**Hand-over after the visit to the parcel depot**

Their pickers lift and stoop all shift, and back strain is their main cause of lost days. They want a hip assist exoskeleton: a worn, battery-powered aid that helps the wearer straighten up under load. We should plan for 300 a year.

What they need:
- Help at each hip of at least 15 N m held, and 35 N m for a slow, heavy lift. It must keep up with a leg moving at 400 degrees a second.
- Free movement: thigh 115 degrees forward and 20 back, 25 out and 10 in. With the power off, the wearer must still be able to walk.
- One unit serves a whole crew. Hip breadths differ by 50 mm and are set without tools. Thighs measure 460 to 570 mm round. Hip joints lie about 135 mm ahead of the back of the pelvis.
- Aisles are tight: no wider than 620 mm at the widest setting with the legs straight, and no more than 140 mm behind the wearer's back.
- Mass 5.6 kg with battery.
- A 36 V battery, to suit their chargers, changed without tools. It must last 5 hours at a mean draw of 25 W.
- Cold store to summer yard: -20 to +50 °C, with dust and sweat.
- An emergency stop to IEC 60947-5-5 that the wearer can reach with one hand.

About us: we are a small-series machining and assembly shop. We can't laminate fibre composites, and our mould tools open in one straight line, without side slides.

# The design

**What a lift does to the wearer**

The aid presses the thighs back and pulls the shoulders upright, so the pelvis takes the sum. I put the thigh cuff 270 mm below the hip axis and design for 42 N m, which leaves margin over the 35 asked. Each cuff then presses with 42 / 0.27 = 156 N. The shoulder straps pull about 0.5 m above the hips: 2 × 42 / 0.5 = 168 N. The pelvis feels 2 × 156 + 168 = 480 N.

A belt buckle can't carry that in comfort, so a curved lumbar plate does. It has about 115 cm², which gives 42 kPa under a foam pad. Its comfort is to be tried on wearers; a larger plate would ease it. If a fault reversed the torque, the belt would hold the same 480 N, or 240 N a side. That sizes the belt's anchorage. The main board must notice such a reversal and cut the drives before the wearer falls. That is missed so far: how fast has to be worked out, and the model below doesn't have it yet.

**Where the motor goes**

A motor behind the back, with cables to the hips, keeps the sides slim. But on a pulley of 25 mm radius, 42 N m means 1,680 N in a cable that also has to cross the width adjustment.

A motor on the hip axis is simple, but motor, bearing boss and encoder take 30 mm of depth. Added to both sides of a 560 mm unit, that uses up the whole 620 mm.

So the motor sits 60 mm behind the hip axis, inside the housing, and a spur stage brings its torque forward. The output arm swings in the depth that the motor would have filled.

**A reduction that a leg can turn backward**

A 50:1 reducer would allow a smaller motor. The rotor's inertia felt at the leg grows with the square of the ratio, so the same rotor would feel (50/19)² = 7 times as heavy as at 19:1. I choose 19:1 and no brake.

The first stage is planetary: 17-tooth sun, 79-tooth ring, 1 + 79/17 = 5.65. Its 45 mm ring gear sits inside the stator's 49 mm bore at almost the same depth, so it adds hardly any width. The second stage is 74/22 = 3.36.

A bought frameless motor gives 1.0 N m rated and 2.4 peak. At an assumed 92% efficiency the hip gets 1.0 × 19 × 0.92 = 17.5 N m, and 42 at peak. At 500 degrees a second the motor turns at 1,580 rpm.

The tooth force at peak is 42 / 0.04625 = 908 N. On 8 mm of face at module 1.25 that is roughly 275 MPa at the pinion's root, which calls for case-hardened steel.

The output runs in a 6805 and a 6803 bearing, 17 mm apart. The cuff's centre lies 85 mm inboard of the 6805, so with the leg straight the 6803 takes 156 × 85 / 17 = 780 N, plus its share of the tooth force. With the leg 15 degrees in, the cuff lies 134 mm inboard and only 240 mm below the hip axis, and the 780 N grows to 175 × 134 / 17 = 1,380 N. Its life needs testing.

A slot in the output wheel meets a buffered pin about one degree past the working range. At peak torque the buffer sees 42 / 0.032 = 1,310 N on 10 × 8 mm, or 16 MPa. That is high for its 90 Shore A polyurethane, so a harder sleeve, or a thicker one in a wider slot, has to be worked out.

**Letting the leg swing sideways**

A second motor for abduction would add mass and help no lift. A free hinge 70 mm below the hip axis is enough: an 8 mm hardened pin in two PTFE-lined bushes. Slopes on the output arm stop it at 30 degrees out and 15 in.

**One unit for a whole crew**

Each hip unit slides 30 mm on two 16 mm rails and locks every 10 mm with a spring plunger. The bushes span 45 mm, but the hip lies 230 mm ahead of the rails. Pushed at the hip, the slide jams once friction passes 45 / (2 × 230) = 0.10. The wearer must move it at the rear, beside the plunger. 

The thigh band hooks on one of four catches, 43 mm apart, and stretches beyond the last.

**Frame and spine**

A flat bent frame would twist under the drive's reaction. The hip frame's diagonal is therefore a closed section, 24 mm square with a 21 mm bore, milled in one piece with both mounting faces.

Two bent tubes of 25 × 1.5 mm lead up to the shoulder straps. Where they leave the centre block the moment is 168 N × 0.45 m = 76 N m. Shared by two tubes of 614 mm³ each, that is 62 MPa, low for 6061-T6, which yields at 240 MPa and bears some 95 alternating.

**Battery and braking**

Ten 18650 cells in series give 36 V and 126 Wh. They lie across the back in one layer. A second string would double the running time but add 470 g in cells alone.

Lowering a load drives the motors as generators. When a full pack refuses the charge, two 12 ohm resistors burn 44² / 6 = 323 W into the yoke on the spine tubes. They are rated 100 W each, so such bursts must stay short. A thermostat between them cuts the drives at 70 °C.

**Shapes for 300 a year**

The large shells, battery case and controller are injection moulded. The hip shells draw square to the frame's diagonal, and holes across the draw are drilled in a jig. Guards, horn blocks and small plastic covers are sintered from nylon powder, as a tool for each would serve only 300 to 600 pieces a year. The hip frames, arms and gear cases are milled aluminium. Metal plates and stays are laser cut, and rolled where they follow the body.

**Cables**

Motor, driver and both encoders sit on the housing's side of the hip, so no wire crosses a moving leg joint. Power and data run down inside the spine tubes. A 160 mm free length at the foot of each tube takes up the width setting.

**Building it and getting back in**

The gear case is filled first: ring gear and stator, planet set, output shaft and wheel, lid, then rotor and motor cover. Drive, driver board and slider are bolted to the frame, the tray goes on, and the unit slides on its rails. Looms follow, then covers, arms, thigh links and harness.

For service, one M6 screw behind a 14 mm hole in the guard holds the output arm. An M8 screw in the arm's own thread presses it out, and the guard comes off with it once its three M3 screws are out. The back, lumbar, hip and cuff pads peel off hook-and-loop tape to show the screws beneath.

**Check against the brief**

- Torque: 35 N m met by calculation, with 42 peak. Whether the 17.5 N m rated covers the 15 held depends on motor heating in the closed housing at 50 °C, which is to be worked out and tested.
- Speed: 500 degrees a second by calculation, as 250 W at 1.0 N m means 2,390 rpm against the 1,580 needed; to be tested. Both hips at 15 N m and 400 degrees a second need 209 W at the joints, before losses, against a 9 A limit of 324 W, or 270 W from a nearly empty pack at 30 V; the losses have to be worked out. Peak torque is for slow lifts only.
- Movement: met, 130 forward, 25 back, 30 out, 15 in.
- Walking without power: there is no brake and the motor bridge is off. Drag is to be tested.
- Fit: hip breadth met, 60 mm in all, by hand. Hip axes 137 mm ahead of the lumbar pad: met. Thighs of 420 to 550 mm fit on the catches and larger ones by stretch; to be tried on wearers.
- Width: met, 560 mm. Depth: met, 127 mm behind the lumbar pad.
- Mass: missed. I estimate 6.4 kg, as the frame, plates and links are metal where a laminate would be lighter. The larger cells below make it 6.6 kg. Those metal parts weigh about 1.1 kg, but the hip frames, some 0.4 kg of it, also cool the motor drivers and must stay metal. The rest, bought in laminate at 1.6 against 2.8 g/cm³, would save 0.7 × (1 - 1.6 / 2.8) = 0.3 kg, which still misses. Will the depot accept 6.6 kg, or pay for laminate to get 6.3?
- Battery: 36 V, released by a latch tab: met. We must ask the depot whether its chargers stop at 42 V and fit the pack's contacts. Running time: missed. It is 126 / 25 = 5.0 h when new and warm, with no reserve, and cold and age take it below 5 h. The pack needs 21700 cells of 5 Ah: 180 / 25 = 7.2 h, for 0.2 kg. That leaves 30% for cold and age together, which a worn pack at -20 °C can exceed; it is to be tested there. If it does, the depot must agree to a change of pack in mid-shift. Ten such cells take 10 × 21 = 210 mm side by side and the case has 198 mm inside, so a larger case and bay, with their dock and bridge, have to be worked out. The model below doesn't have them yet.
- Temperature, dust and sweat: to be tested. Below 0 °C the protection board must refuse braking current, which would harm the cells; the model doesn't show that yet. Braking is cut back from 55 °C, which leaves 5 degrees on a 50 °C day. The controller does so only between lifts, as a load halfway down would lose its support; the heat of one lowering is to be measured.
- Emergency stop: a bought 16 mm stop on the chest with two contacts, in reach of one hand. IEC 60947-5-5 isn't shown: the order must name it, and the button needs a yellow ground, which isn't in the model yet.

Other weak spots: I estimate that the hip axis gives 2 mm at peak torque and that the rotor's outer bearing moves 0.1 mm off the ring gear's axis. Both need measuring. The arm's fork stays bare under the housing's nose. It can crush a finger there with 42 / 0.07 = 600 N as it swings back into its pocket. The controller therefore never pushes the thigh back past straight, where some 60 mm is still open behind the fork. All three controller rules hold up the release: this one and the one on braking until they are tested, the one against a reversed torque until its time is worked out as well.

design.py (build123d, millimetres) builds the pieces and their assembly, and ends with product, the parts list, where each made piece names the folder of its shop programs. Its other words: bodies: what moves as one, the first standing still; joins: how the copies of a body hold; joints: a tree, each at 0 in the pose drawn; stops: copies that meet at the end of a range; couples: gears, screws, belts and cables; order: each copy with the way it comes from, and how far; show: about six seconds of the product at work; stands: false if it is held, hung or bolted down; mounted: what a wall, door or bench holds; slings: cloth or cord fast to two bodies; carries: the load of its use; yearly: how many are made in a year; spec: the ratings, loads, sizes and flows of such a product; drives: what moves each axis; harnesses: wires and cables with their ends, holds and runs, cut to length. Part 1 of 4:

FILE: design.py
"""Hip assist exoskeleton: two driven hips, two free abduction hinges, two width slides.

x to the wearer's right, y forward, z up. Sizes count from the middle of the hip axis.
"""
import math
from functools import cache

from build123d import *


HIP_HEIGHT = 538.7
SIDES = {"right": 1, "left": -1}
FLEXED = {1: 5, -1: 22}
ABDUCTED = {1: 13, -1: 9}
FLEXION, ABDUCTION, WIDTH_TRAVEL = (-25, 130), (-15, 30), 30
PITCH = {2: 0.4, 2.5: 0.45, 3: 0.5, 4: 0.7, 5: 0.8, 6: 1, 8: 1.25}
CLEAR = {2: 2.2, 2.5: 2.9, 3: 3.4, 4: 4.5, 5: 5.5, 6: 6.6}
LEAD = 0.3  # lead-in chamfer
WALL = 2

# Hip housing. s runs back from the hip axis along the outer face.
FACE_X, NOSE_R, NOSE_X, HOUSING_LENGTH = 249, 57, 204, 414
PLAN = [(360, 31), (150, 49), (520, 30)]  # radius and angle of each arc
WAIST_CENTRE, WAIST_R = (20.5, -32), 160  # the face toward the wearer
TOP = [(0, NOSE_R), (14, NOSE_R), (110, 63), (180, 69), (266, 76), (330, 77), (424, 77)]
BOTTOM = [(0, -NOSE_R), (24, -NOSE_R), (110, -51), (180, -46), (238, -42), (266, -48), (330, -43), (424, -42)]
TOP_DRAFT = [(0, 1.5), (14, 1.5), (200, 2), (424, 2)]
BOTTOM_DRAFT = [(0, 1.5), (6, 1.5), (26, 5.5), (110, 4), (180, 3.5), (424, 2.5)]
REAR_END = (-15, 49)  # its corners are cut at 45 degrees
BEVEL, BEVEL_DEPTH, SEAM = 10, 7, 0.2
GROOVE = [(170, -25, -3), (256, -22, 1), (276, -33, -7), (388, -27, -3), (406, -9, -3)]
GROOVE_SPAN, GROOVE_DEPTH = (183, 399), 2
PULL = 48  # the shells draw square to the frame's diagonal
CAP_R, CAP_TAIL, CAP_TAIL_WIDTH, CAP_DEPTH, CAP_SCREWS = 22, 64, 12, 1.5, [(0, 16), (0, -16)]
CAP_HOLE, CAP_GAP = 7.2, 0.4  # the cap stands on the drive, and the cover floats under it
HIP_LIGHT, HIP_LIGHT_SIZE = (143, 44), (22, 4)
HIP_VENTS, HIP_VENT_SIZE = [(374, -32), (372, -35.5)], (12, 1.3)
SHELL_POSTS = [(176, 44), (305, 58), (266, -34)]
POST_JOINT = 14  # where cover and tray posts meet, from the frame's outer face
ANCHOR_AT, ANCHOR_SCREWS, ANCHOR_BAR, ANCHOR_FOOT = (134, -158), [(-12, -13), (12, -13)], 24, 4
PILLAR_AT, PILLAR_Z, ANCHOR_SPIGOT = (-12, -17), (23, 68), (8, 7)  # a pillar on the frame, in the shoulder strap's line of pull
TONGUE, TONGUE_SPAN = 2.5, (32, 378)  # the cover's rims lap inside the tray's
BEVEL_MARKS = [(121, (30, 5), 0.8), (338, (0.3, 13), 0.4)]  # a sunk pad and a seam on the top bevel: s, size, depth
ARM_RELIEF, GUARD_X, GUARD_R, GUARD_SCREWS = -57, (194.5, 196), 55, [(-20, 47), (-42, 47)]
GUARD_WALL, GUARD_RIM, GUARD_FOOT, POCKET_R, POCKET_END = 1.5, 6, (182, -68), 58.5, -86
END_WALL, LOOM_NOTCH = 1.5, (-203, -12, 9)  # the notch: y, z and width

# Hip drive, in its own frame: x forward, z outward along the hip axis
DRIVE_X = 198
MODULE, WHEEL_TEETH, PINION_TEETH = 1.25, 74, 22
FINE_MODULE, SUN_TEETH, PLANET_TEETH, RING_TEETH = 0.5, 17, 31, 79
BACKLASH, SEAT_PLAY = 0.05, 0.01  # of each wheel; of a bearing's outer ring in its H7 seat
OFFSET = MODULE * (WHEEL_TEETH + PINION_TEETH) / 2
ORBIT = FINE_MODULE * (SUN_TEETH + PLANET_TEETH) / 2
MOTOR = (-OFFSET, 0)
PAN_R, PAN_UNDER, PAN_FLOOR, PAN_TOP, LID_TOP, LID_BOSS = 50.2, 20, 22, 33, 34.6, 41
BARREL_R, MOTOR_BORE, MOTOR_FLOOR, CARRIER_FLOOR, COVER_BACK, COVER_BOSS = 40, 76.6, 17, 16, -3.5, -12
RING_D, RING_Z, STATOR_BORE, STATOR_D, STACK_Z = 45, (4, 12), 49, 69, (4.5, 12.5)
SUN_Z, PLANET_Z, PINION_Z, WHEEL_Z, WEB_Z = (3.5, 11.5), (4.2, 11.8), (23.5, 32.5), (24.25, 32.25), (27.25, 29.25)
SHAFT_END, SQUARE, SQUARE_DEPTH, PINION_HEX, HEX_PLAY = 10.5, 16, 14, 12, 0.08
FLANGE_R, FLANGE_ANGLES = 20, (0, 50, 110, 180, -110, -50)  # uneven: the wheel goes on in one position only
SQUARE_CORNERS, SQUARE_PLAY = (5, 2.7, 2.7, 2.7), 0.08  # one corner is rounder: the arm goes in in one position only
JACK_THREAD = 8  # in the arm: a screw in it presses the square out again
CARRIER_RING, PIN_HOLE = (14, 34, 2), 3.98  # bore, outside, thickness
PLANET_BORE, PILOT_D = 7.02, 3.99  # 0.012 of play for needles of 1.5 on an m6 pin; the sun's tip slides in its bearing
ROTOR_SEAT, SUN_KNURL = 7, (1, SUN_Z[0])  # a straight knurl, DIN 82 RAA 0.5, drives the rotor bell; the ground land before it centres it
STOP_AT, STOP_PIN, BUFFER_D, STOP_PLAY = (32, 0), 5, 10, 0.5
WHEEL_RECESS, STOP_LUG = (25, 42), (3, 18)  # radii; degrees past each end of the range
LID_DOWELS = [(-48, 22), (-48, -22)]
ENCODER_SCREWS, ENCODER_THICK = [(16, 0), (-16, 0)], 1
TAIL_THICK, TAIL_BOLTS = 8, [(x, y) for x in (-108, -120) for y in (-20, 20)]
TAIL_HOLE, TAIL_HOLE_SIZE, PHASE_HOLE = (-115, 0), (14, 26), (-91, 0)
TAIL_ROOT, TAIL_HALF, TAIL_CORNER = -103, 26, 5  # the root is as high as the barrel and leads the hip's reaction into its floor

# Hip frame, width slide and spine
FRAME_THICK, FRAME_FOOT, FRAME_HIGH, FRAME_START, FRAME_KNEE, FRAME_Y, FRAME_END = 6, 7, 52, -102, -136, -218, 35
FRAME_BOX, FRAME_BORE, FRAME_BORE_END, FRAME_EARS = 24, 21, -60, (21, 39)  # the diagonal is a closed section
DRIVER_AT, DRIVER_SIZE, DRIVER_SCREWS = 59, (78, 56), [(-35, 23), (35, 23), (35, -23)]  # on three points, so that the frame's twist does not bend it
DRIVER_LAMP, SPACER, BOARD = (26, 25), 3, 1.6
TRAY_SCREWS = [(26, 20), (26, -20), (-26, 20)]
STAY_THICK, STAY_ARC, STAY_SCREWS = 2, (-50, -26), [(-48, 0), (-32, 7), (-32, -7)]  # degrees round the waist, and z
STAY_R, STAY_SEATS = WAIST_R - 0.5, [(-8, 1.5, 10), (36, 47, FRAME_BOX)]  # pedestals of the frame, proud of the tray: from, to and height
RAIL_D, RAIL_WALL, RAIL_HALF, RAIL_Y, RAIL_Z = 16, 2, 110, -230.5, (-20, 40)
SLIDER_LONG, SLIDER_THICK, SLIDER_Z, BUSH_D, BUSH_LONG = 46, 25, (-37, 51.5), 18, 12
PLUNGER_BOSS, PLUNGER_HOLE = 13, 20  # the hole passes a 12 mm socket
SLIDER_BOLTS, WIDTH_STEP = [(x, z) for x in (-12, 12) for z in (0, 20)], 10
BLOCK_HALF, BLOCK_Z, SOCKET_Z, RAIL_BOSS = 31, (-31, 51), 14, 11
TUBE_D, TUBE_WALL, TUBE_Y, TUBE_X, TUBE_Z = 25, 1.5, -197, (15, 51), (16, 394)
TUBE_KNEES, TUBE_BEND = (84, 158), 50
TUBE_BOLT_Z = (24, 370)  # each screw pins one wall of the bonded tube and leaves the bore to the loom
SOCKET_R, SOCKET_D = 15, TUBE_D + 0.6  # a glue line of 0.3 takes up the tube as drawn and 0.8 degrees of error in its bends

# Back unit
SHIELD = [(45, 257, 4), (44, 290, 30), (66, 346, 60), (86, 388, 60), (100, 417, 12), (100, 445, 8), (75, 476, 10),
          (96, 516, 8), (79, 536, 8), (46, 533, 10)]  # half outline: x, z, radius
SHIELD_Y, SHIELD_RIM, SHIELD_DRAFT, FOOT_RIM, DOCK_Y = -225, -172, 2, -210.5, -213.9
SHIELD_WALL = 1.8
SHIELD_SIDE = [(-239, 250), (SHIELD_Y, 292, 20), (SHIELD_Y, 560)]
RIM_LINE = [(FOOT_RIM, 200), (FOOT_RIM, 338), (-200, 353), (SHIELD_RIM, 358), (SHIELD_RIM, 600)]
FLANK, FLANK_ANGLE = 55, 46
EAR = [(49, -220, 486), (82, -199, 513), (50, -193, 543)]
HORN_SCREWS, HORN_BAR, HORN_THICK, HORN_TURN, HORN_SPACER = [(0, 0), (8, 31), (-8, 31)], (44, 49), 3, 22, (-2.5, 3.5)
HORN_HOLE, HORN_FEET = 7, [(52, 490), (72, 511), (53, 517)]
SHIELD_POSTS = [(k * x, z) for k in (1, -1) for x, z in ((76, 405), (62, 470), (24, 519))]
BRIDGE_SCREWS = [(x, z) for x in (-49, 49) for z in (410, 445)]
FOOT_POSTS = [(-31, 293), (31, 293)]
DOCK_SCREWS, CONTACTS, CONTACT_Y = [(-19, 317), (19, 317)], (-6, 6), -238.5
WING_LIGHT, WING_LIGHT_SIZE, FOOT_LIGHT, FOOT_LIGHT_SIZE = (88, 430), (5, 18), 294, (26, 3)
PLATE_THICK, FILM, YOKE_Z = 4, 0.25, (362, 396)
YOKE_SCREWS = [(k * TUBE_X[1] + x, 390) for k in (1, -1) for x in (-9.5, 9.5)]
YOKE_PINS = [(k * TUBE_X[1], TUBE_BOLT_Z[1]) for k in (1, -1)]
YOKE_BAR, YOKE_RIB = (5, 22), 10  # the bar is the brake resistors' heat sink
BRAKE_SCREWS, THERMOSTAT_SCREW, BRAKE_PADS = [(-18, 380.5), (18, 380.5)], (0, 383), 404  # and the height of their pads on the main board
BRAKE_PITCH, THERMOSTAT_PITCH = 10.16, 5.08  # TO-247 and TO-220
PANEL_SEAM, FLANK_DIMPLE = [(53, 396), (53, 352), (38, 324), (35, 302)], (42, 399)
MAIN_Z, MAIN_SCREWS = 430, [(-62, 0), (62, 0), (-40, 66), (40, 66)]
LEAD_SOCKET = (36, -189)
PACK_HALF, PACK_Y, PACK_Z, PACK_WALL, PACK_LID = 38, (-244, -214), (331, 533), 1.8, 1.6
PACK_FILLET = 1  # in every inside corner of the case
CELLS, CELL_D, CELL_LONG, CELL_STEP, CELL_Y, CELL_Z, STRIP, PAPER = 10, 18.5, 65, 19.3, -225.2, 342.9, 0.2, 0.5  # flat-top 18650
CELL_CAP, CELL_RING, CRADLE_D, SEPARATOR, INSULATOR = (8, 0.3), (9.5, 18.4, 0.3), 18.8, 14.5, 0.75
LINK_SPAN, END_SPAN, END_DROP = (-CELL_STEP / 2 - 4, CELL_STEP / 2 + 4), (-4, 9), 5  # the strips, from their tabs; an end tab lies below its cell
BMS_Y, PACK_BUTTON, PACK_LIGHT, LATCH_Z, LATCH_DEPTH = (-236.4, -235.2), 486, 504, 432, 1.6
PACK_RIBS = (510, 515, 520)  # a grip, too wide for the bridge: the pack does not go in upside down

# Thigh link, from its hinge: x outward, y forward
HINGE_X, HINGE_R, HINGE_PIN, LINK_HALF, LINK_THICK, LINK_LONG = 222, 70, 8, 11, 13, 224
EYE_R, EYE_FLAT = 8.5, 13.5
HINGE_BORE = HINGE_PIN + 0.04  # of the fitted bushes, free on the m6 pin
CHEEK, CHEEK_R, BLADE_Z = (12.1, 18), 7, (-1, 5)
STOP_GAP, RIDGE_GAP, RIDGE_HALF = 11.6, 9.3, 7.5  # from the pin to the fork's floor and to the stop ridge on it
CUFF_Z, CUFF_R, CUFF_WRAP, PLATE_WRAP, CUFF_PLATE, CUFF_SCREWS = -200, 80, 120, 100, 4, (-185, -215)
PLATE_TAIL, CUFF_Y, PLATE_WIDE, BACKING = -23, 15, (56, 18), (12, 1.5)  # y of the plate's rear end and of the cuff's centre
SLEEVE = [(-55, -10, 10, -15, 15), (-80, -10, 11, -16, 16), (-105, -10, 12, -16, 16), (-130, -11, 16, -17, 18),
          (-155, -16, 24, -18, 21), (-180, -16, 27, -19, 24), (-205, -13, 27, -20, 28), (-230, -10, 13, -19, 27)]  # z, x and y from and to
SLEEVE_SCREWS, LINK_WEB = [(0, -98), (0, -160)], 4.5

# Harness and hand controller
WEBBING, FACING, PAD_THICK, BACK_PAD, HIP_PAD, PIPING = 1.5, 0.5, 9, 12.5, 10.5, 6  # pads: closed-cell foam between a nylon facing and a knitted liner
SHOULDER_TOP, SHOULDER_FRONT, SHOULDER_END, SHOULDER_BEND = 594, -91, 226, 26
BAND_Y, BAND_WIDE, BAND_THICK, BAND_RIBS, BAND_LAP = -54, 70, 2, 8, 34
BAND_RUN, BAND_DROOP = (54, 121), 70
HOOK_WINDOW, HOOK_EYE, HOOK_END, TAB = (11, 26), (35, 38.5), 42, (80, 14)
CUFF_FLAP, CATCHES, CATCH_STEP = 122, 4, 43  # for thighs of 420 to 550 round, and 640 with the band stretched
CUFF_TAPE, CUFF_TAPE_Z = (10, 1), (-34, 26)
STRAP_WIDE, ADJUSTER_THICK, BUCKLE_LOOP, LOCK_WINDOW = 32, 3, 48, (-3.2, 9.2)
HANGER_AT, HANGER_SLOPE, HANGER_BEND, HANGER_RUN = (56, 73), 52, 63, 60
STAY_SLOT, STAY_BAR = 4, 5
CUFF_STRAP, CUFF_STRAP_TOP, CUFF_STRAP_HANGS = 350, -66, {1: (266, -5), -1: (180, 1)}
HIP_PAD_START = -54  # degrees round the waist
LUMBAR_Y, LUMBAR_R, LUMBAR_ARC, LUMBAR_HIGH, LUMBAR_SKIN, LUMBAR_PAD = -137, 250, 22, 86, 2, 12.5  # brings the hip axes 137 ahead of the sacrum
LUMBAR_Z, LUMBAR_SCREWS, LUMBAR_FOOT, LUMBAR_RIB = 26, [(0, 22), (0, 43)], 2.5, 1.8
BELT_Z, BELT_FRONT, BELT_WIDE, BUCKLE_X, BELT_TAIL = 12, 100, 38, 36, 90
REMOTE, REMOTE_SPLIT, REMOTE_WALL, REMOTE_AT = (71, 102, 35), 12, 1.6, (133, 271)
REMOTE_POSTS = [(x, y) for x in (-26, 26) for y in (-41, 41)]
KEYS, KEYPAD_Y, KEYPAD_Z, KEYPAD_SCREWS = (-16, 0, 16), -16, 24.6, [(-22, 11), (22, 11), (0, -13)]
STOP_KEY, POWER_KEY, REMOTE_ENTRY = (11, 27), (16, 22), (-6, 18)
STOP_HOLE, STOP_DEPTH = 16.2, 20  # for a 16 mm emergency stop, IEC 60947-5-5

# Pin order of the plugs
LOOM_NETS = ("VM", "+12V", "CANH", "GND", "PERMIT", "CANL")
ENCODER_NETS = ("+3V3", "GND", "SCK", "MISO", "MOSI", "CS")
LEAD_NETS = ("LOOP", "RUN", "POWER", "GND", "KEYS", "+3V3")
BUTTON_NETS = ("LOOP", "-", "RUN", "POWER", "GND", "STOP_CHECK", "GND")  # seven ways against the lead's six; the empty one parts the ends of the stop loop


# ---------------------------------------------------------------- features

ADD, CUT, KEEP = Mode.ADD, Mode.SUBTRACT, Mode.INTERSECT
ORIGIN = [(0, 0)]
BACK = Plane.XZ  # sketches in x and z; its offsets count backward


def sin(a):
    return math.sin(math.radians(a))


def cos(a):
    return math.cos(math.radians(a))


def tan(a):
    return math.tan(math.radians(a))


def polar(r, a, about=(0, 0)):
    return about[0] + r * cos(a), about[1] + r * sin(a)


def circle_of(r, count, first=0):
    return [polar(r, first + 360 * k / count) for k in range(count)]


def both(half):
    """A whole outline from its right half."""
    return [*half, *((-p[0], *p[1:]) for p in reversed(half))]


def oblong(x0, x1, y0, y1, r=0):
    return [(x0, y0, r), (x1, y0, r), (x1, y1, r), (x0, y1, r)]


def around(x, y, size, more=0, r=0):
    return oblong(x - size[0] / 2 - more, x + size[0] / 2 + more, y - size[1] / 2 - more, y + size[1] / 2 + more, r)


def corners_of(corners):
    """Each corner with the ways in and out of it, and its radius."""
    points = [Vector(*c[:2]) for c in corners]
    for k, c in enumerate(corners):
        p = points[k]
        yield p, (p - points[k - 1]).normalized(), (points[(k + 1) % len(points)] - p).normalized(), c[2] if len(c) > 2 else 0


def outline(corners):
    """A face through corners (x, y) or (x, y, radius)."""
    ends, edges = [], []
    for p, a, b, r in corners_of(corners):
        half = a.get_angle(b) / 2
        ends.append((p - a * r * tan(half), p + (b - a).normalized() * r * (1 / cos(half) - 1) if r else None, p + b * r * tan(half)))
    for (start, mid, end), following in zip(ends, ends[1:] + ends[:1]):
        edges += [Edge.make_three_point_arc(start, mid, end)] if mid is not None else []
        edges += [Edge.make_line(end, following[0])] if (following[0] - end).length > 1e-6 else []
    return Face(Wire(edges))


def shrunk(corners, by):
    """The same anticlockwise outline, smaller all round."""
    out = []
    for p, a, b, r in corners_of(corners):
        q = p + Vector(-a.Y - b.Y, a.X + b.X) * by / (1 + a.dot(b))
        out.append((q.X, q.Y, r and max(r - math.copysign(1, a.cross(b).Z) * by, 0.5)))
    return out


def prism(corners, z0, z1, plane=Plane.XY, draft=0):
    """The outline from z0 to z1, narrowing on the way by the draft."""
    first = plane.offset(z0) * outline(corners)
    if not draft:
        return Solid.extrude(first, plane.z_dir * (z1 - z0))
    last = plane.offset(z1) * outline(shrunk(corners, abs(z1 - z0) * tan(draft)))
    return Solid.make_loft([first.outer_wire(), last.outer_wire()], True)


def spun(profile, at=(0, 0), plane=Plane.XY):
    """A profile of (radius, z) revolved about an upright through at."""
    return Solid.revolve(Plane.XZ * outline(profile), 360, Axis.Z).moved(plane.location * Pos(*at))


def rounds(points, d, z0, z1, plane=Plane.XY, draft=0):
    """Bosses or plain holes, d across at z0."""
    return [spun([(0, z0), (d / 2, z0), (d / 2 - abs(z1 - z0) * tan(draft), z1), (0, z1)], p, plane) for p in points]


def seats(points, d, mouth, floor, plane=Plane.XY, lead=LEAD):
    """Bores with a lead-in or countersink at the mouth."""
    return [spun([(0, mouth), (d / 2 + lead, mouth), (d / 2, mouth + math.copysign(lead, floor - mouth)), (d / 2, floor), (0, floor)], p, plane) for p in points]


def tapped(points, m, mouth, end, plane=Plane.XY):
    """Blind threads, with the core hole two pitches deeper."""
    core, floor = (m - PITCH[m]) / 2, end + math.copysign(2 * PITCH[m], end - mouth)
    return [spun([(0, mouth), (m / 2, mouth), (m / 2, end), (core, end), (core, floor), (0, floor)], p, plane) for p in points]


def stepped(outside, inside=None):
    """A turned profile from z, d, z, d, ... z outside and inside, its sharp edges chamfered."""
    def side(row):
        return [(d / 2, z) for z0, d, z1 in zip(row[::2], row[1::2], row[2::2]) for z in (z0, z1)]
    out = []
    for p, a, b, _ in corners_of(side(outside) + side(inside or (outside[0], 0, outside[-1]))[::-1]):
        out += [p - a * LEAD, p + b * LEAD] if p.X > 0 and a.cross(b).Z > 0 else [p]
    return [(round(p.X, 3), round(p.Y, 3)) for p in out]


def turned(profile):
    with BuildPart() as piece:
        with BuildSketch(Plane.XZ):
            add(outline(profile))
        revolve(axis=Axis.Z)
    return piece.part


def ring(bore, d, z0, z1):
    return turned(oblong(bore / 2, d / 2, z0, z1))


def slab(corners, thick, holes=(), plane=Plane.XY):
    """A flat piece; holes: (points, diameter) pairs."""
    with BuildPart() as piece:
        with BuildSketch(plane):
            add(outline(corners))
            for points, d in holes:
                with Locations(*points):
                    Circle(d / 2, mode=CUT)
        extrude(amount=thick, dir=plane.z_dir)
    return piece.part


def teeth(module, count, inner=False):
    """A 20 degree involute wheel with a tooth on +x; inner: the hole of a ring gear."""
    pitch = module * count / 2
    base, tip, root = pitch * cos(20), pitch + module * (1.25 if inner else 1), pitch - module * (0.9 if inner else 1.25)
    thick = math.pi * module / 2 + (BACKLASH if inner else -BACKLASH)

    def unrolled(r):
        a = math.acos(min(1, base / r))
        return math.tan(a) - a

    def flank(r, k, hand):
        return polar(r, 360 * k / count + hand * math.degrees(thick / (2 * pitch) + unrolled(pitch) - unrolled(r)))

    edges, low = [], max(base, root)
    for k in range(count):
        for hand in (-1, 1):
            edges.append(Edge.make_three_point_arc(*(flank(r, k, hand) for r in (low, pitch, tip))))
            edges += [Edge.make_line(flank(root, k, hand), flank(low, k, hand))] if low > root else []
        edges += [Edge.make_line(flank(tip, k, -1), flank(tip, k, 1)), Edge.make_line(flank(root, k, 1), flank(root, k + 1, -1))]
    return Face(Wire(edges))


def tip_d(module, count):
    return module * (count + 2)


def toothed(module, count, z0, z1, inner=False):
    return Solid.extrude(Pos(0, 0, z0) * teeth(module, count, inner), (0, 0, z1 - z0))


class Strip:
    """Sheet, foam or webbing along x: straight lengths and bends (angle up, inner radius, skew), as it lies in the flat."""

    def __init__(self, thick, steps, k=0.5, place=Location()):
        self.thick, self.steps, self.k, self.place, self.length, self.bends, self.panels = thick, steps, k, place, 0, [], [Location()]
        for step in steps:
            if not isinstance(step, tuple):
                self.length += step
                continue
            angle, radius, skew = (*step, 0)[:3]
            zone = math.radians(abs(angle)) * (radius + k * thick)
            self.bends.append((Pos(self.length, 0) * Rot(0, 0, skew), zone, angle, radius))
            self.panels.append(self.through(len(self.bends) - 1, 1))
            self.length += zone / cos(skew)

    @classmethod
    def along(cls, thick, path, plane=Plane.XY, k=0.5, then=()):
        """Its middle follows path (x, y, radius) in the plane; the flat's y is the plane's normal."""
        steps, used = [], 0
        corners = list(corners_of(path))
        for (before, *_), (p, a, b, r) in zip(corners, corners[1:]):
            back = r * tan(a.get_angle(b) / 2) if r else 0
            steps += [(p - before).length - used - back] + [(-math.copysign(a.get_angle(b), a.cross(b).Z), r - thick / 2)] * bool(r)
            used = back
        start, _, way, _ = corners[0]
        return cls(thick, steps + list(then), k, plane.location * Plane(start, way, (way.Y, -way.X, 0)).offset(-thick / 2).location)

    def placed(self, n, at):
        """The same strip, with the start of bend n at that place."""
        return Strip(self.thick, self.steps, self.k, at * (self.panels[n] * Pos(self.bends[n][0].position)).inverse())

    def other_hand(self):
        return Strip(self.thick, [(*s[:2], -(*s, 0)[2]) if isinstance(s, tuple) else s for s in self.steps], self.k, self.place)

    def ply(self, z0, z1, corners):
        """The layer between two heights, and its own blank."""
        steps = [(s[0], s[1] + (self.thick - z1 if s[0] > 0 else z0)) if isinstance(s, tuple) else s for s in self.steps]
        ply = Strip(z1 - z0, steps, self.k, self.place * Pos(0, 0, z0))
        return ply, [(x + sum((own[1] - zone) * min(max((x - line.position.X) / zone, 0), 1) for (line, zone, *_), own in zip(self.bends, ply.bends)), *rest) for x, *rest in corners]

    def through(self, n, share):
        """Carries the flat to where it lies that far through bend n."""
        line, zone, angle, radius = self.bends[n]
        axis = radius + self.thick if angle > 0 else -radius
        return self.panels[n] * line * Pos(0, 0, axis) * Rot(0, -angle * share, 0) * Pos(-zone * share, 0, -axis) * line.inverse()

    def at(self, x, y, z=0):
        """The place in the product of a point of the flat."""
        move = Location()
        for n, (line, zone, _, _) in enumerate(self.bends):
            share = (line.inverse() * Pos(x, y)).position.X / zone
            move = self.through(n, min(share, 1)) if share > 0 else move
        return self.place * move * Pos(x, y, z)

    def holes(self, points, d):
        """Round holes at points of the flat, in the bent blank."""
        return [self.place.inverse() * self.at(*p) * hole for p in points for hole in rounds(ORIGIN, d, -1, self.thick + 1)]

    def bent(self, n, patch):
        """A four-sided patch of the flat, wrapped round bend n."""
        line, zone, angle, radius = self.bends[n]
        corners = (line.inverse() * patch).vertices()
        first, last = (Vector(min(ends), max(ends)) for x in (0, zone) for ends in [[c.Y for c in corners if abs(c.X - x) < 1e-3]])

        def section(share):
            low, high, _ = first + (last - first) * share
            return self.through(n, share) * line * Plane.YZ.offset(zone * share).location * outline(oblong(low, high, 0, self.thick))

        if (last - first).length < 1e-3:
            axis = Axis((0, 0, radius + self.thick if angle > 0 else -radius), (0, -math.copysign(1, angle), 0))
            return Solid.revolve(section(0), abs(angle), axis.located(self.panels[n] * line))
        count = 3 + round(abs(angle) / 15)
        return Solid.make_loft([section(k / count).outer_wire() for k in range(count + 1)])

    def folded(self, flat):
        """The blank, bent."""
        circles = [wire.edge() for wire in flat.inner_wires() if len(wire.edges()) == 1]
        solids, rest, up = [], Face(flat.outer_wire(), [wire for wire in flat.inner_wires() if len(wire.edges()) > 1]), (0, 0, self.thick)
        for n, (line, zone, *_) in enumerate(self.bends):
            before, within, beyond = ((rest & line * outline(oblong(a, b, -2000, 2000))).faces() for a, b in ((-2000, 0), (0, zone), (zone, 2000)))
            solids += [self.panels[n] * Solid.extrude(f, up) for f in before] + [self.bent(n, patch) for patch in within]
            rest = beyond[0]
        with BuildPart() as piece:
            add([*solids, self.panels[-1] * Solid.extrude(rest, up)])
            for circle in circles:
                add(self.holes([tuple(circle.arc_center)[:2]], 2 * circle.radius), mode=CUT)
        return piece.part


def handed(plane, side):
    """A plane of the right side; for the left, turned half round the fore-and-aft axis."""
    return plane if side > 0 else Plane(Rot(0, 180, 0) * plane.location)


def mirrored(right, about=Plane.YZ):
    with BuildPart() as left:
        add(right)
        mirror(about=about, mode=Mode.REPLACE)
    return left.part


# ---------------------------------------------------------------- hip housings

DRIVE = Plane.YZ.offset(DRIVE_X)
OUTWARD = Vector(cos(PULL), -sin(PULL))
DIAGONAL = Plane(Vector(DRIVE_X, FRAME_KNEE) - Vector(sin(PULL), cos(PULL)) * DRIVER_AT, (sin(PULL), cos(PULL), 0), OUTWARD)
SLIDER_X, TRAY_END = BLOCK_HALF + SLIDER_LONG / 2, BLOCK_HALF + END_WALL + 0.5


def read(table, s, column=1):
    """A table's value at s, its corners eased."""
    def straight(t):
        a, b = next(((a, b) for a, b in zip(table, table[1:]) if t <= b[0]), table[-2:])
        return a[column] + (b[column] - a[column]) * (t - a[0]) / (b[0] - a[0])
    return sum(straight(s + k) for k in range(-6, 7)) / 13


def station(s):
    """The housing's cross section at s: x inward from the outer face, y up."""
    x, y, a, left = FACE_X, max(-s, 0), 0, max(s, 0)
    for r, sweep in PLAN:
        b = a + min(math.degrees(left / r), sweep)
        x, y, left, a = x + r * (cos(b) - cos(a)), y - r * (sin(b) - sin(a)), left - r * math.radians(b - a), b
    return Plane((x, y, 0), (-cos(a), sin(a), 0), (sin(a), cos(a), 0))


def on_face(s, z, depth=0):
    return station(s).from_local_coords((depth, z))


def drawn(s, z, depth=0):
    """That point of the housing, seen along the draw."""
    return tuple(DIAGONAL.to_local_coords(on_face(s, z, depth)))


def layer(near, far, high=130):
    """All between two depths under the outer face."""
    marks = [-130, 0]
    for r, sweep in PLAN:
        marks.append(marks[-1] + r * math.radians(sweep))
    edges = [Edge.make_line(on_face(s, -high, near), on_face(s, -high, far)) for s in (marks[0], marks[-1])]
    for depth in (near, far):
        edges.append(Edge.make_line(*(on_face(s, -high, depth) for s in marks[:2])))
        edges += [Edge.make_three_point_arc(*(on_face(s, -high, depth) for s in (a, (a + b) / 2, b))) for a, b in zip(marks[1:], marks[2:])]
    return Solid.extrude(Face(Wire(edges)), (0, 0, 2 * high))


def swept(section, start, end, step=9):
    count = round((end - start) / step)
    return Solid.make_loft([station(s) * outline(section(s)).outer_wire() for s in (start + (end - start) * k / count for k in range(count + 1))])


def heights(s, wall):
    """Bottom and top at s, a wall further in."""
    return [read(table, s) + way * wall * math.hypot(1, (read(table, s + 4) - read(table, s - 4)) / 8 * (s > 0)) for table, way in ((BOTTOM, 1), (TOP, -1))]


def rear_end(inset, near, far, draft):
    """What is cut from the housing's rear end."""
    end, (low, high) = station(HOUSING_LENGTH), REAR_END
    corners = [(-60, low - 70), (70, low - 70), (0, low, 14), (0, high, 14), (70, high + 70), (-60, high + 70)]
    return prism(shrunk(corners, -inset), -near, -far, Plane(end.origin, end.z_dir, -end.x_dir), -draft)


def with_nose(section, end):
    upper = [(c[1], -c[0], *c[2:]) for c in section(0) if c[1] > 0]
    half = Plane((FACE_X, 0, 0), (0, 0, 1), (0, 1, 0)) * outline([(0, upper[0][1]), *upper, (0, upper[-1][1])])
    return [swept(section, 0, end), Solid.revolve(half, 180, -Axis.X)]


@cache
def cover_body(wall=0.0):
    """The outer face and its bevel; with a wall, the room behind them."""
    lean, rim = BEVEL / BEVEL_DEPTH, BEVEL_DEPTH + 0.6 * bool(wall)
    inset = wall * math.hypot(1, lean)

    def section(s):
        low, high = heights(s, inset)
        face, edge = (BEVEL_DEPTH - wall) * lean, (BEVEL_DEPTH - rim) * lean
        return [(wall, low + face, 6 - wall), (rim, low + edge), (rim, high - edge), (wall, high - face, 6 - wall)]

    def groove(s):
        low, high = read(GROOVE, s, 1) - wall / 2, read(GROOVE, s, 2) + wall / 2
        return [(wall - 0.5, low - 0.5), (wall + GROOVE_DEPTH, low + 2), (wall + GROOVE_DEPTH, high - 4), (wall - 0.5, high + 1)]

    tail = Plane(on_face(CAP_TAIL - 22, 0, wall + 3), station(CAP_TAIL - 22).z_dir, -station(CAP_TAIL - 22).x_dir)
    with BuildPart() as keyhole:
        add(rounds(ORIGIN, 2 * CAP_R + wall - 1, FACE_X - wall - 3, FACE_X + 1, Plane.YZ, -52))
        add(prism(around(4, 0, (52, CAP_TAIL_WIDTH), wall / 2 - 0.6), 0, wall + 4.5, tail, -52))
        add(layer(-5, CAP_DEPTH + wall), mode=KEEP)
    with BuildPart() as body:
        add(with_nose(section, HOUSING_LENGTH + 9))
        add([rear_end(inset - lean, BEVEL_DEPTH + 1, -1, math.degrees(math.atan(lean))), keyhole.part], mode=CUT)
        add(swept(groove, GROOVE_SPAN[0] - wall, GROOVE_SPAN[1] + wall / 2, 7), mode=CUT)
    return body.part


@cache
def tray_body(wall=0.0):
    """The housing behind the cover, relieved at the nose for the output arm; with a wall, the room in it."""
    rim = BEVEL_DEPTH + SEAM - bool(wall)

    def section(s):
        low, high = heights(s, wall)
        centre = station(s).to_local_coords(Vector(*WAIST_CENTRE))
        deep = centre.X - math.sqrt((WAIST_R + wall) ** 2 - centre.Z ** 2)
        return [(rim, low), (deep, low + (deep - rim) * tan(read(BOTTOM_DRAFT, s)), 5 - wall),
                (deep, high - (deep - rim) * tan(read(TOP_DRAFT, s)), 5 - wall), (rim, high)]

    with BuildPart() as body:
        add(with_nose(section, HOUSING_LENGTH + 9))
        add(rear_end(wall, 5, 100, 1), mode=CUT)
        with BuildSketch(Plane.YZ.offset(NOSE_X + wall)):
            add(outline(oblong(ARM_RELIEF - wall, 80, -90, 90)))
            with Locations(MOTOR):
                Circle(BARREL_R + 0.8 + WALL - wall, mode=CUT)
        extrude(amount=-50, mode=CUT)
    return body.part


def tray_face(x, y, way=1):
    """The tray's top face, or its underside, at a place in plan."""
    table, draft = (TOP, TOP_DRAFT) if way > 0 else (BOTTOM, BOTTOM_DRAFT)
    s = HOUSING_LENGTH / 2
    for _ in range(12):
        s -= station(s).to_local_coords(Vector(x, y)).Z
    depth = station(s).to_local_coords(Vector(x, y)).X
    a, b, c = (on_face(t, read(table, t) - way * (d - BEVEL_DEPTH - SEAM) * tan(read(draft, t)), d) for t, d in ((s, depth), (s + 2, depth), (s, depth - 2)))
    out = (b - a).cross(c - a).normalized() * way
    return Plane((x, y, a.Z), Vector(0, 1, 0).cross(out), out)


def top_bevel(s):
    section = station(s)
    return Plane(on_face(s, read(TOP, s) - BEVEL / 2, BEVEL_DEPTH / 2), section.z_dir, section.y_dir * BEVEL_DEPTH - section.x_dir * BEVEL)


def tongue(upper):
    def section(s):
        return [(depth, heights(s, inset)[upper]) for depth, inset in ((BEVEL_DEPTH - 0.6, 2.35), (BEVEL_DEPTH + TONGUE, 2.7), (BEVEL_DEPTH + TONGUE, 3.6), (BEVEL_DEPTH - 0.6, 3.95))]
    return swept(section, *TONGUE_SPAN, 6)


ANCHOR = Plane(tray_face(ANCHOR_AT[0], ANCHOR_AT[1] - 9).location * Pos(0, 9, 0.22))
POSTS = [drawn(s, z)[:2] for s, z in SHELL_POSTS]
PILLAR = tuple(DIAGONAL.from_local_coords((PILLAR_AT[0], 0, PILLAR_AT[1])))[:2]


def cover_windows():
    light = prism(around(*drawn(*HIP_LIGHT)[:2], HIP_LIGHT_SIZE, r=1.5), 9, 60, DIAGONAL, -0.6)
    return [light, *(prism(around(*drawn(*vent)[:2], HIP_VENT_SIZE), -26, 0, DIAGONAL, -0.6) for vent in HIP_VENTS)]


@cache
def hip_cover_moulding():
    with BuildPart() as cover:
        add(cover_body())
        add(cover_body(WALL), mode=CUT)
        add([tongue(upper) for upper in (False, True)])
        add([post & layer(1.5, 70) for post in rounds(POSTS, 7, POST_JOINT, 60, DIAGONAL, -0.6)])  # cored posts for M3 inserts
        hollows = [hole for s, z in SHELL_POSTS for hole in rounds([drawn(s, z)[:2]], 4, POST_JOINT, drawn(s, z)[2] - 3, DIAGONAL, 0.6)]
        for (s, z), shape in (((220, 16), [(-7, -3), (7, -5), (7, 5), (-7, 3)]), ((343, 60), [(-4, -3), (4, -3), (7, 3), (-7, 3)])):
            hollows.append(prism([(u, v, 1) for u, v in shape], -1, 1, Plane(on_face(s, z), station(s).z_dir, -station(s).x_dir), -50))
        hollows += [prism(around(0, 0.5, size), -depth, 1, top_bevel(s), -50) for s, size, depth in BEVEL_MARKS]
        add(hollows + cover_windows(), mode=CUT)
    return cover.part


@cache
def make_right_hip_cover():
    with BuildPart() as cover:
        add(hip_cover_moulding())
        add(rounds(CAP_SCREWS, CAP_HOLE, FACE_X - 8, FACE_X, Plane.YZ), mode=CUT)
    return cover.part


def tray_wells():
    """Each screw well of the tray: its places, bore, the level of its floor's far side, and its screw."""
    return (POSTS, 6.4, POST_JOINT, 3), (TRAY_SCREWS, 9, -FRAME_THICK, 4)


POCKET_X = HINGE_X + 11
FORK_WINDOW = [(POCKET_X - 8, POCKET_END), (POCKET_X, -50), (POCKET_X, -16), polar(90, 176 - PULL, (POCKET_X, -16)), (150, POCKET_END)]
FORK_WINDOW_TOP = -44  # the fork clears the guard under it even with the stop buffer crushed


def tray_windows():
    x, y, _ = DIAGONAL.to_local_coords(Vector(NOSE_X + WALL / 2, 0, 0))
    shaft = Solid.extrude(DIAGONAL * Pos(x, y, -200) * Face(Wire(Edge.make_ellipse(14 * cos(PULL) + 1, 14))), OUTWARD * 125)
    wells = [w for points, d, level, m in tray_wells() for w in rounds(points, d, level - WALL, -60, DIAGONAL, -0.6) + rounds(points, CLEAR[m], level - 4, level, DIAGONAL)]
    return [prism(oblong(-60, TRAY_END, RAIL_Y - 15, -120), -100, 100), prism(FORK_WINDOW, -100, FORK_WINDOW_TOP), shaft, *wells,
            *(prism(shrunk(oblong(a, b, -high / 2, high / 2), -0.5), -FRAME_BOX, -60, DIAGONAL, -0.6) for a, b, high in STAY_SEATS)]


def roof_seam():
    """The seam on the cover's bevel goes on over the tray's roof, along the draw"""
    start = on_face(BEVEL_MARKS[1][0], 0, BEVEL_DEPTH)
    near, far = (tray_face(p.X, p.Y).origin for p in (start, start - OUTWARD * 60))
    return prism([(-0.2, -0.4), (0.2, -0.4), (1.2, 1), (-1.2, 1)], -4, 90, Plane(near, -DIAGONAL.x_dir, far - near))


@cache
def hip_tray_moulding():
    with BuildPart() as tray:
        add(tray_body())
        add(tray_body(WALL), mode=CUT)
        waist = rounds([WAIST_CENTRE], 2 * WAIST_R + 2, -90, 90)
        add([w - waist for points, d, level, _ in tray_wells() for w in rounds(points, d + 3.6, level, -60, DIAGONAL, -0.6)])
        add(rounds(GUARD_SCREWS, 8, NOSE_X + 4.1, NOSE_X + WALL - 0.1, Plane.YZ, -50))
        u, _, n = DIAGONAL.to_local_coords(Vector(*GUARD_FOOT))
        add(prism(around(u, FORK_WINDOW_TOP + 2.7, (7.4, 5), r=1), n + 3.7, n - 16, DIAGONAL, -0.55) - waist)
        add(tray_windows() + [roof_seam()], mode=CUT)
    return tray.part


@cache
def make_right_hip_tray():
    with BuildPart() as tray:
        add(hip_tray_moulding())
        add(rounds([(SLIDER_X, RAIL_Y)], PLUNGER_HOLE, -50, -30) + rounds(ANCHOR_SCREWS, CLEAR[3], -5, 2, ANCHOR), mode=CUT)
        add(rounds(GUARD_SCREWS, 4, NOSE_X - 1, NOSE_X + 5, Plane.YZ) + rounds([GUARD_FOOT], 4, FORK_WINDOW_TOP, FORK_WINDOW_TOP + 6), mode=CUT)
        add(rounds([PILLAR], ANCHOR_SPIGOT[0] + 0.5, PILLAR_Z[1] - 1, PILLAR_Z[1] + 6), mode=CUT)
    return tray.part


def make_left_hip_cover():
    return mirrored(make_right_hip_cover())


def make_left_hip_tray():
    return mirrored(make_right_hip_tray())


@cache
def make_right_arm_guard():
    """The blade runs in an 8 mm slot behind a plate with a rim. The fork swings into a rigid pocket, which shuts the tray's window and ends 30 mm behind the plate"""
    floor, rim = FORK_WINDOW_TOP - GUARD_WALL, GUARD_X[0] - GUARD_RIM
    front = [(-40, floor, 6), (-27, -GUARD_R, 14), (GUARD_R, -GUARD_R, GUARD_R), (GUARD_R, GUARD_R, GUARD_R)]
    plate, within = ([(rear, floor, 0), *front, (rear, GUARD_R, 0)] for rear in (ARM_RELIEF + 0.5, ARM_RELIEF - 5))
    with BuildPart() as room:
        add(prism([(POCKET_END, -70), (0, -70), (0, floor), (POCKET_END + 12, floor, 10), (POCKET_END, floor - 8)], 140, POCKET_X, Plane.YZ))
        add(prism(shrunk(FORK_WINDOW, SEAM + GUARD_WALL), -70, 0), mode=KEEP)
        add(rounds(ORIGIN, 2 * POCKET_R, 140, FACE_X, Plane.YZ), mode=CUT)
    with BuildPart() as pocket:
        add(tray_body() & prism(shrunk(FORK_WINDOW, SEAM), -70, FORK_WINDOW_TOP))
        add(prism([(POCKET_END + 1.5, floor - 2), (POCKET_END + 6, floor - 2), (POCKET_END + 11.3, FORK_WINDOW_TOP), (POCKET_END + 1.5, FORK_WINDOW_TOP)], 196, POCKET_X - 10, Plane.YZ), mode=CUT)
        add([room.part, tray_body(WALL) & rounds(ORIGIN, 2 * (POCKET_R - GUARD_WALL), NOSE_X, FACE_X, Plane.YZ)[0]], mode=CUT)
    with BuildPart() as guard:
        add(prism(plate, rim, GUARD_X[1], Plane.YZ))
        add(prism(shrunk(within, 2), rim, GUARD_X[0], Plane.YZ), mode=CUT)
        add(prism(oblong(ARM_RELIEF + 0.5, GUARD_SCREWS[0][0], 50, 50 + GUARD_WALL), GUARD_X[1], NOSE_X, Plane.YZ))
        add(rounds(GUARD_SCREWS, 9.4, GUARD_X[1], NOSE_X, Plane.YZ))
        add(rounds([MOTOR], 2 * (BARREL_R + WALL + 1.3), rim, GUARD_X[1], Plane.YZ), mode=CUT)
        add([pocket.part, prism([(GUARD_FOOT[0] - 2, ARM_RELIEF - 2), (GUARD_X[1], ARM_RELIEF - 2), (GUARD_X[1], -42), (rim, -42)], floor, FORK_WINDOW_TOP)])
        add(rounds(GUARD_SCREWS, CLEAR[3], GUARD_X[0], NOSE_X, Plane.YZ) + rounds(GUARD_SCREWS, 6.2, GUARD_X[0], NOSE_X - 8, Plane.YZ), mode=CUT)
        add(rounds([GUARD_FOOT], CLEAR[3], floor, FORK_WINDOW_TOP) + rounds(ORIGIN, 14, *GUARD_X, Plane.YZ), mode=CUT)  # and for the arm's screw, over its round hub
    return guard.part


def make_left_arm_guard():
    return mirrored(make_right_arm_guard())


@cache
def make_tray_end_wall():  # shuts the housing round the slider
    (y, z, wide), slider, front = LOOM_NOTCH, FRAME_Y + 0.4, WAIST_CENTRE[1] - WAIST_R
    notch = [(slider, z + wide / 2), (y + wide / 2, z + wide / 2, wide / 2), (y + wide / 2, z - wide / 2, wide / 2), (slider, z - wide / 2)]
    return slab([(slider, -41), (front, -39.8, 5), (front, 75, 5), (RAIL_Y - 14.5, 76.8), (RAIL_Y - 14.5, SLIDER_Z[1] + 0.4), (slider, SLIDER_Z[1] + 0.4, 12), *notch], END_WALL)


@cache
def make_hip_cap():
    with BuildPart() as cap:
        with BuildSketch(Plane.YZ.offset(FACE_X + 1)):
            Circle(CAP_R)
            add(outline(oblong(1 - CAP_TAIL, 0, -CAP_TAIL_WIDTH / 2, CAP_TAIL_WIDTH / 2, 2)))
        extrude(amount=-12)
        add(layer(-0.4, CAP_DEPTH - CAP_GAP), mode=KEEP)
        add(prism(oblong(3 - CAP_TAIL, 9 - CAP_TAIL, -4, 4), FACE_X - 12, FACE_X, Plane.YZ) & layer(0, CAP_DEPTH))  # the tail's tip rests on the cover
        add(rounds(CAP_SCREWS, 5.6, DRIVE_X + LID_BOSS, FACE_X - 1, Plane.YZ))
        add(rounds(CAP_SCREWS, CLEAR[2.5], DRIVE_X, FACE_X + 1, Plane.YZ) + rounds(CAP_SCREWS, 5.2, FACE_X - 0.4, FACE_X + 1, Plane.YZ), mode=CUT)
        add(spun(oblong(4, 6, FACE_X - 0.1, FACE_X + 1), plane=Plane.YZ), mode=CUT)
    return cap.part


@cache
def make_right_light_pipe():
    """A mitre over the driver's lamp turns the light into the bar; four more turn it out along the window"""
    (x, y, _), (long, side), low = drawn(*HIP_LIGHT), HIP_LIGHT_SIZE, SPACER + BOARD + 1.5
    knee = Vector(x - long / 2 - 3, y)
    start = Vector(DRIVER_LAMP) - (knee - Vector(DRIVER_LAMP)).normalized() * side / 2
    bar = Strip.along(side - 0.4, [(start.X, start.Y), (knee.X, knee.Y, 14), (x, y)], DIAGONAL)
    stairs = [(x + 5 * k - 8 + rise, low + (k + rise) * side / 4) for k in range(4) for rise in (0, 1)]
    with BuildPart() as pipe:
        add(prism(around(x, y, HIP_LIGHT_SIZE, r=1.5), low, 60, DIAGONAL) & layer(0, 70))
        add(bar.place * bar.folded(outline(oblong(0, bar.length, low, low + side))))
        add(prism([(0, low), (side, low + side), (0, low + side)], -1, side, Plane(bar.place)), mode=CUT)
        add(prism([*stairs, (x + long, low + side), (x + long, low)], -y - side, side - y, Plane(DIAGONAL.location * BACK.location)), mode=CUT)
    return pipe.part


def make_left_light_pipe():
    return mirrored(make_right_light_pipe())


@cache
def make_right_strap_anchor():
    level, (spigot, long) = Plane(ANCHOR.location.inverse()), ANCHOR_SPIGOT
    with BuildPart() as anchor:
        add(prism(oblong(-18, 18, -19, 5, 4), 0, ANCHOR_FOOT))
        add(prism([(-8, 2), (5, 2), (5, ANCHOR_BAR + 5, 4), (-5, ANCHOR_BAR + 5, 4)], -18, 18, Plane.YZ))
        add(prism(oblong(-14.5, 14.5, ANCHOR_BAR - 9, 40, 1), -10, 10, BACK), mode=CUT)  # for 25 mm webbing
        add(prism(oblong(-2.4, 2.4, ANCHOR_BAR - 2.4, ANCHOR_BAR + 4.5, 2.3), -16, 16, Plane.YZ))
        add(rounds(ANCHOR_SCREWS, CLEAR[3], 0, ANCHOR_FOOT), mode=CUT)
        add(rounds([PILLAR], spigot, PILLAR_Z[1], PILLAR_Z[1] + long - 1, level))  # passes through the tray's roof and is screwed to the pillar
        add(rounds([PILLAR], CLEAR[4], PILLAR_Z[1], PILLAR_Z[1] + long, level) + rounds([PILLAR], spigot + 0.2, PILLAR_Z[1] + long, PILLAR_Z[1] + long + 3, level), mode=CUT)
    return anchor.part


def make_left_strap_anchor():
    return mirrored(make_right_strap_anchor())


# ---------------------------------------------------------------- back unit

def ear(side):
    """The facet that carries a strap horn: origin at the horn's lowest screw, x along its bar."""
    a, b, c = (Vector(side * x, y, z) for x, y, z in EAR)
    return Plane(Plane(a, (b - c) * side, (b - a).cross(c - a) * side).location * Rot(0, 0, side * HORN_TURN))


def flank(side):
    return Plane((side * FLANK, SHIELD_Y, 0), z_dir=(side * sin(FLANK_ANGLE), -cos(FLANK_ANGLE), 0))


def before_rim(past=0.0):
    """All in front of the back cover's stepped rim."""
    return prism([*((y - past, z) for y, z in RIM_LINE), (-100, 600), (-100, 200)], -160, 160, Plane.YZ)


SOCKET = Plane((*LEAD_SOCKET, SHIELD[-1][1] - (SHIELD_RIM + 1 - LEAD_SOCKET[1]) * tan(SHIELD_DRAFT)), (1, 0, 0), (0, -sin(SHIELD_DRAFT), cos(SHIELD_DRAFT)))

VENT = both([(28, 250), (21, 286, 3)])


@cache
def shield_body(wall=0.0):
    """The back cover's outside; with a wall, the room in it."""
    dock = both([(26, 302, 3), (26, PACK_Z[0] - 0.5, 1), (PACK_HALF + 0.3, PACK_Z[0] - 0.5, 1), (PACK_HALF + 0.3, 570)])
    with BuildPart() as body:
        add(prism(shrunk(both(SHIELD), wall), -SHIELD_RIM - 1, 242, BACK, SHIELD_DRAFT))
        add(prism([*((p[0] + wall, *p[1:]) for p in SHIELD_SIDE), (-260, 560), (-260, 250)], -120, 120, Plane.YZ), mode=CUT)
        for side in (1, -1):
            split(bisect_by=flank(side).offset(-wall), keep=Keep.BOTTOM)
            split(bisect_by=ear(side).offset(-wall), keep=Keep.BOTTOM)
        add(prism(shrunk(dock, -wall), -DOCK_Y - wall, 245, BACK, -1), mode=CUT)
        add(prism(shrunk(VENT, -wall), -SHIELD_Y - 1 - wall, 245, BACK, -3), mode=CUT)
        add(before_rim(-0.5 * bool(wall)), mode=CUT)
    return body.part


def shield_windows():
    lights = [prism(around(k * WING_LIGHT[0], WING_LIGHT[1], WING_LIGHT_SIZE, r=1), 180, 240, BACK, -0.6) for k in (1, -1)]
    shapes = around(0, FOOT_LIGHT, FOOT_LIGHT_SIZE, r=1), oblong(-18, 18, 263, 271, 2), oblong(-12, 12, 311, 323, 2)
    return [*lights, *(prism(c, 209, 240, BACK, -0.6) for c in shapes), *rounds(DOCK_SCREWS, 3.2, 209, 240, BACK),
            *rounds(BRIDGE_SCREWS, 4, -SHIELD_Y + 0.5, -SHIELD_Y - 7, BACK, 0.6)]


@cache
def back_cover_moulding():
    with BuildPart() as cover:
        add(shield_body())
        add(shield_body(SHIELD_WALL), mode=CUT)
        add([post & shield_body(1.5) for post in rounds(SHIELD_POSTS, 7, -SHIELD_RIM, 240, BACK, -0.6)])
        add([hole & shield_body(3.0) for hole in rounds(SHIELD_POSTS, 4, -SHIELD_RIM, 240, BACK, 0.6)], mode=CUT)
        add(rounds(BRIDGE_SCREWS, 7.4, -SHIELD_Y - 1, -SHIELD_Y - 7, BACK, 1))
        add(rounds(FOOT_POSTS, 6, -FOOT_RIM, -SHIELD_Y - 1, BACK, -0.6))
        add(rounds(FOOT_POSTS, 2.4, -FOOT_RIM, -SHIELD_Y - SHIELD_WALL, BACK, 0.6), mode=CUT)
        for k in (1, -1):  # sunk panels round the wing lights, a dimple, and the seam beside the battery
            face = Plane((k * FLANK, SHIELD_Y, WING_LIGHT[1]), (k * cos(FLANK_ANGLE), sin(FLANK_ANGLE), 0), flank(k).z_dir)
            add(prism([(9, -21, 4), (55, -11, 2), (55, 11, 2), (9, 21, 4)], -0.9, 1, face, -50), mode=CUT)
            add(rounds([(FLANK_DIMPLE[0], k * (FLANK_DIMPLE[1] - WING_LIGHT[1]))], 3, -0.7, 1, face, -50), mode=CUT)
            add(prism([(k * (x + aside), z) for aside in (0.4, -0.4) for x, z in PANEL_SEAM[::1 if aside > 0 else -1]], -SHIELD_Y - 0.5, 1 - SHIELD_Y, BACK), mode=CUT)
        add(shield_windows(), mode=CUT)
    return cover.part


def make_back_cover():
    with BuildPart() as cover:
        add(back_cover_moulding())
        add([hole for k in (1, -1) for hole in rounds(HORN_SCREWS, HORN_HOLE, -SHIELD_WALL - 0.7, 1, ear(k))] + rounds(ORIGIN, 9.1, -4, 1, SOCKET), mode=CUT)
    return cover.part


@cache
def make_wing_window():
    with BuildPart() as window:
        add(prism(around(WING_LIGHT[0], 0, WING_LIGHT_SIZE, r=1), 180, 200, BACK))
        split(bisect_by=flank(1), keep=Keep.BOTTOM)
    return window.part


def make_foot_window():
    with BuildPart() as window:
        add(prism(around(0, FOOT_LIGHT, FOOT_LIGHT_SIZE, 0.08, 1), 218, -SHIELD_Y + 0.3, BACK))
        add(prism(around(0, FOOT_LIGHT, (20, 6)), 218, 220, BACK), mode=CUT)  # clears the lamps
    return window.part


def make_vent_grille():
    with BuildPart() as grille:
        with BuildSketch(BACK.offset(-SHIELD_Y - 1)):
            add(outline(both([(25.5, 259.5), (22.5, 275), (9, 275), (5, 281)])))
            with Locations(*[(6.4 * k + 3.2 * row, 264 + 5.6 * row) for row in (0, 1) for k in range(-3, 4 - row)]):
                RegularPolygon(2.8, 6, rotation=30, mode=CUT)
        extrude(amount=5)
    return grille.part


def make_foot_liner():
    shape = both([(36, 260, 4), (36, 361, 1)])
    with BuildPart() as liner:
        add(prism(shape, -FOOT_RIM, -FOOT_RIM - 1.5, BACK))
        add(prism(oblong(-22, 22, 282, 361, 1), -FOOT_RIM, 190, BACK))
        add(prism(oblong(-20.5, 20.5, 283.5, 365), -FOOT_RIM, 191.5, BACK), mode=CUT)
        add(rounds(FOOT_POSTS, 3.3, 205, 215, BACK) + rounds(DOCK_SCREWS, 8, 207, 215, BACK), mode=CUT)
    return liner.part


def make_battery_dock():
    with BuildPart() as dock:
        add(prism(both([(5, 311, 4), (13, 303, 3), (25, 303, 4), (25, PACK_Z[0], 1)]), -DOCK_Y, 242, BACK))
        add(prism([(-243, 325), (-227, 302), (-243, 302)], -30, 30, Plane.YZ), mode=CUT)
        add(prism([(DOCK_Y, 313), (-232, 313), (-240.5, 325), (-240.5, 327), (DOCK_Y, 327)], -12, 12, Plane.YZ), mode=CUT)  # wire room
        for k in (1, -1):  # cored beside the screws
            add(prism([(DOCK_Y, 305), (-226, 305), (-240, 325.5), (-240, 329), (DOCK_Y, 329)], k * 14, k * 23.2, Plane.YZ) - prism(around(k * DOCK_SCREWS[1][0], DOCK_SCREWS[1][1], (12, 6)), -DOCK_Y, 225, BACK), mode=CUT)
        add(prism([(-241.2, 324), (-242.5, 324), (-240.8, 321.5), (-239.5, 321.5)], -11, 11, Plane.YZ), mode=CUT)  # a groove across its slope
        add(rounds([(x, CONTACT_Y) for x in CONTACTS], CLEAR[3], 326, 332) + rounds(DOCK_SCREWS, 2.3, -DOCK_Y, 223, BACK), mode=CUT)
    return dock.part


def make_battery_bridge():
    pack = both([(PACK_HALF + 0.4, -200), (PACK_HALF + 0.4, PACK_Y[0] + 9), (PACK_HALF - 9, PACK_Y[0] - 0.25)])
    with BuildPart() as bridge:
        add(prism(both([(58, SHIELD_Y), (55, -240, 6), (29, -260, 8)]), 380, 460))
        add(prism(both([(29, 386, 6), (46, 400, 6), (59, 408, 3), (59, 451, 3), (42, 453, 6), (26, 444, 8)]), 200, 270, BACK), mode=KEEP)
        add(prism(pack, 380, 460), mode=CUT)
        add(prism(both([(43, -220), (43, -246), (28, -257.5)]), 402, 441.5), mode=CUT)
        add(prism(both([(55.5, -220), (52.5, -239), (28, -257.5)]), 416, 439), mode=CUT)
        add([prism(oblong(k * 14, k * 27, -257.5, -220), 389, 403) for k in (1, -1)], mode=CUT)
        add(prism(oblong(-10.6, 10.6, -255, -220), 441, 450), mode=CUT)
        face, tip = PACK_Y[0] - 0.25, PACK_Y[0] + LATCH_DEPTH - 0.1  # spring latch: ramped 30 degrees in, square out, drawn back by its tab
        add(prism([(face, 388), (face, LATCH_Z - 2.2), (tip, LATCH_Z - 2.2), (tip, LATCH_Z - 0.8), (face, LATCH_Z + 2.2), (face, LATCH_Z + 11), (face - 5, LATCH_Z + 17),
                   (face - 7.5, LATCH_Z + 17), (face - 3, LATCH_Z + 10), (face - 4, 388)], -10, 10, Plane.YZ))
        add(prism(oblong(-10, 10, 436, 446, 1), 259.2, 262, BACK), mode=CUT)
        add(rounds(BRIDGE_SCREWS, CLEAR[3], 220, 260, BACK) + rounds(BRIDGE_SCREWS, 6.4, 233, 260, BACK), mode=CUT)
    return bridge.part


HORN = both([(4, -6, 4), (24, HORN_BAR[0] - 6, 5), (24, HORN_BAR[1], 4)])


def horn_flat():
    with BuildSketch() as flat:
        add(outline(HORN))
        add(outline(oblong(-STRAP_WIDE / 2 - 2, STRAP_WIDE / 2 + 2, HORN_BAR[0] - 6, HORN_BAR[0], 2)), mode=CUT)
        add(outline([(0, 3.5, 1.5), (12.5, 26, 1.5), (-12.5, 26, 1.5)]), mode=CUT)
        with Locations(*HORN_SCREWS):
            Circle(CLEAR[3] / 2, mode=CUT)
    return flat.face()


@cache
def make_strap_horn():
    with BuildPart() as horn:
        extrude(horn_flat(), HORN_THICK, dir=(0, 0, 1))
    return horn.part


@cache
def make_right_horn_block():  # carries the horn's pull past the cover to the back plate
    face, top = ear(1), HORN_SPACER[0]
    with BuildPart() as block:
        add(rounds(HORN_FEET, 7.5, -SHIELD_RIM, -SHIELD_Y, BACK))
        split(bisect_by=face.offset(top - 1), keep=Keep.BOTTOM)
        add(prism([(-4, -4, 3.5), (4, -4, 3.5), (15, 31, 4), (17.5, 41, 4), (-12, 39.5, 4), (-12, 28, 4)], top - 6, top, face))
        add(rounds(HORN_SCREWS, 4, top - 6, top, face) + rounds(HORN_FEET, 4, -SHIELD_RIM, 6 - SHIELD_RIM, BACK), mode=CUT)
    return block.part


def make_left_horn_block():
    return mirrored(make_right_horn_block())


PLATE_EDGE = both([(70, 359, 4), *SHIELD[3:]])
PLATE_M3 = SHIELD_POSTS + both(HORN_FEET) + [(x, MAIN_Z + z) for x, z in MAIN_SCREWS]
PLATE_WINDOWS = [[(81, 413, 3), (96, 418, 3), (96, 443.5, 3), (71, 465, 2)], [(62, 482, 2), (73, 482, 2), (91.5, 516, 3), (77, 531.5, 3), (60, 530, 2), (61, 519, 2), (81, 516, 4)]]


def make_back_plate():
    """Two legs, tapering with the bending moment from the yoke to the horns, in a rim."""
    with BuildPart() as plate:
        with BuildSketch():
            add(outline(PLATE_EDGE))
            for points, d in ((PLATE_M3, CLEAR[3]), (YOKE_SCREWS + YOKE_PINS, CLEAR[5])):
                with Locations(*points):
                    Circle(d / 2, mode=CUT)
            add(outline(both([(40, 363, 3), (31, 392, 12), (48, 448, 20), (48, 482, 5), (32, 496, 4), (47, 506, 4), (47, 522, 3), (34, 526, 2), (29, 514, 4), (19, 514, 4), (17, 529, 3)])), mode=CUT)
            add([outline([(k * x, z, r) for x, z, r in window][::k]) for window in PLATE_WINDOWS for k in (1, -1)], mode=CUT)
        extrude(amount=PLATE_THICK)
    return plate.part
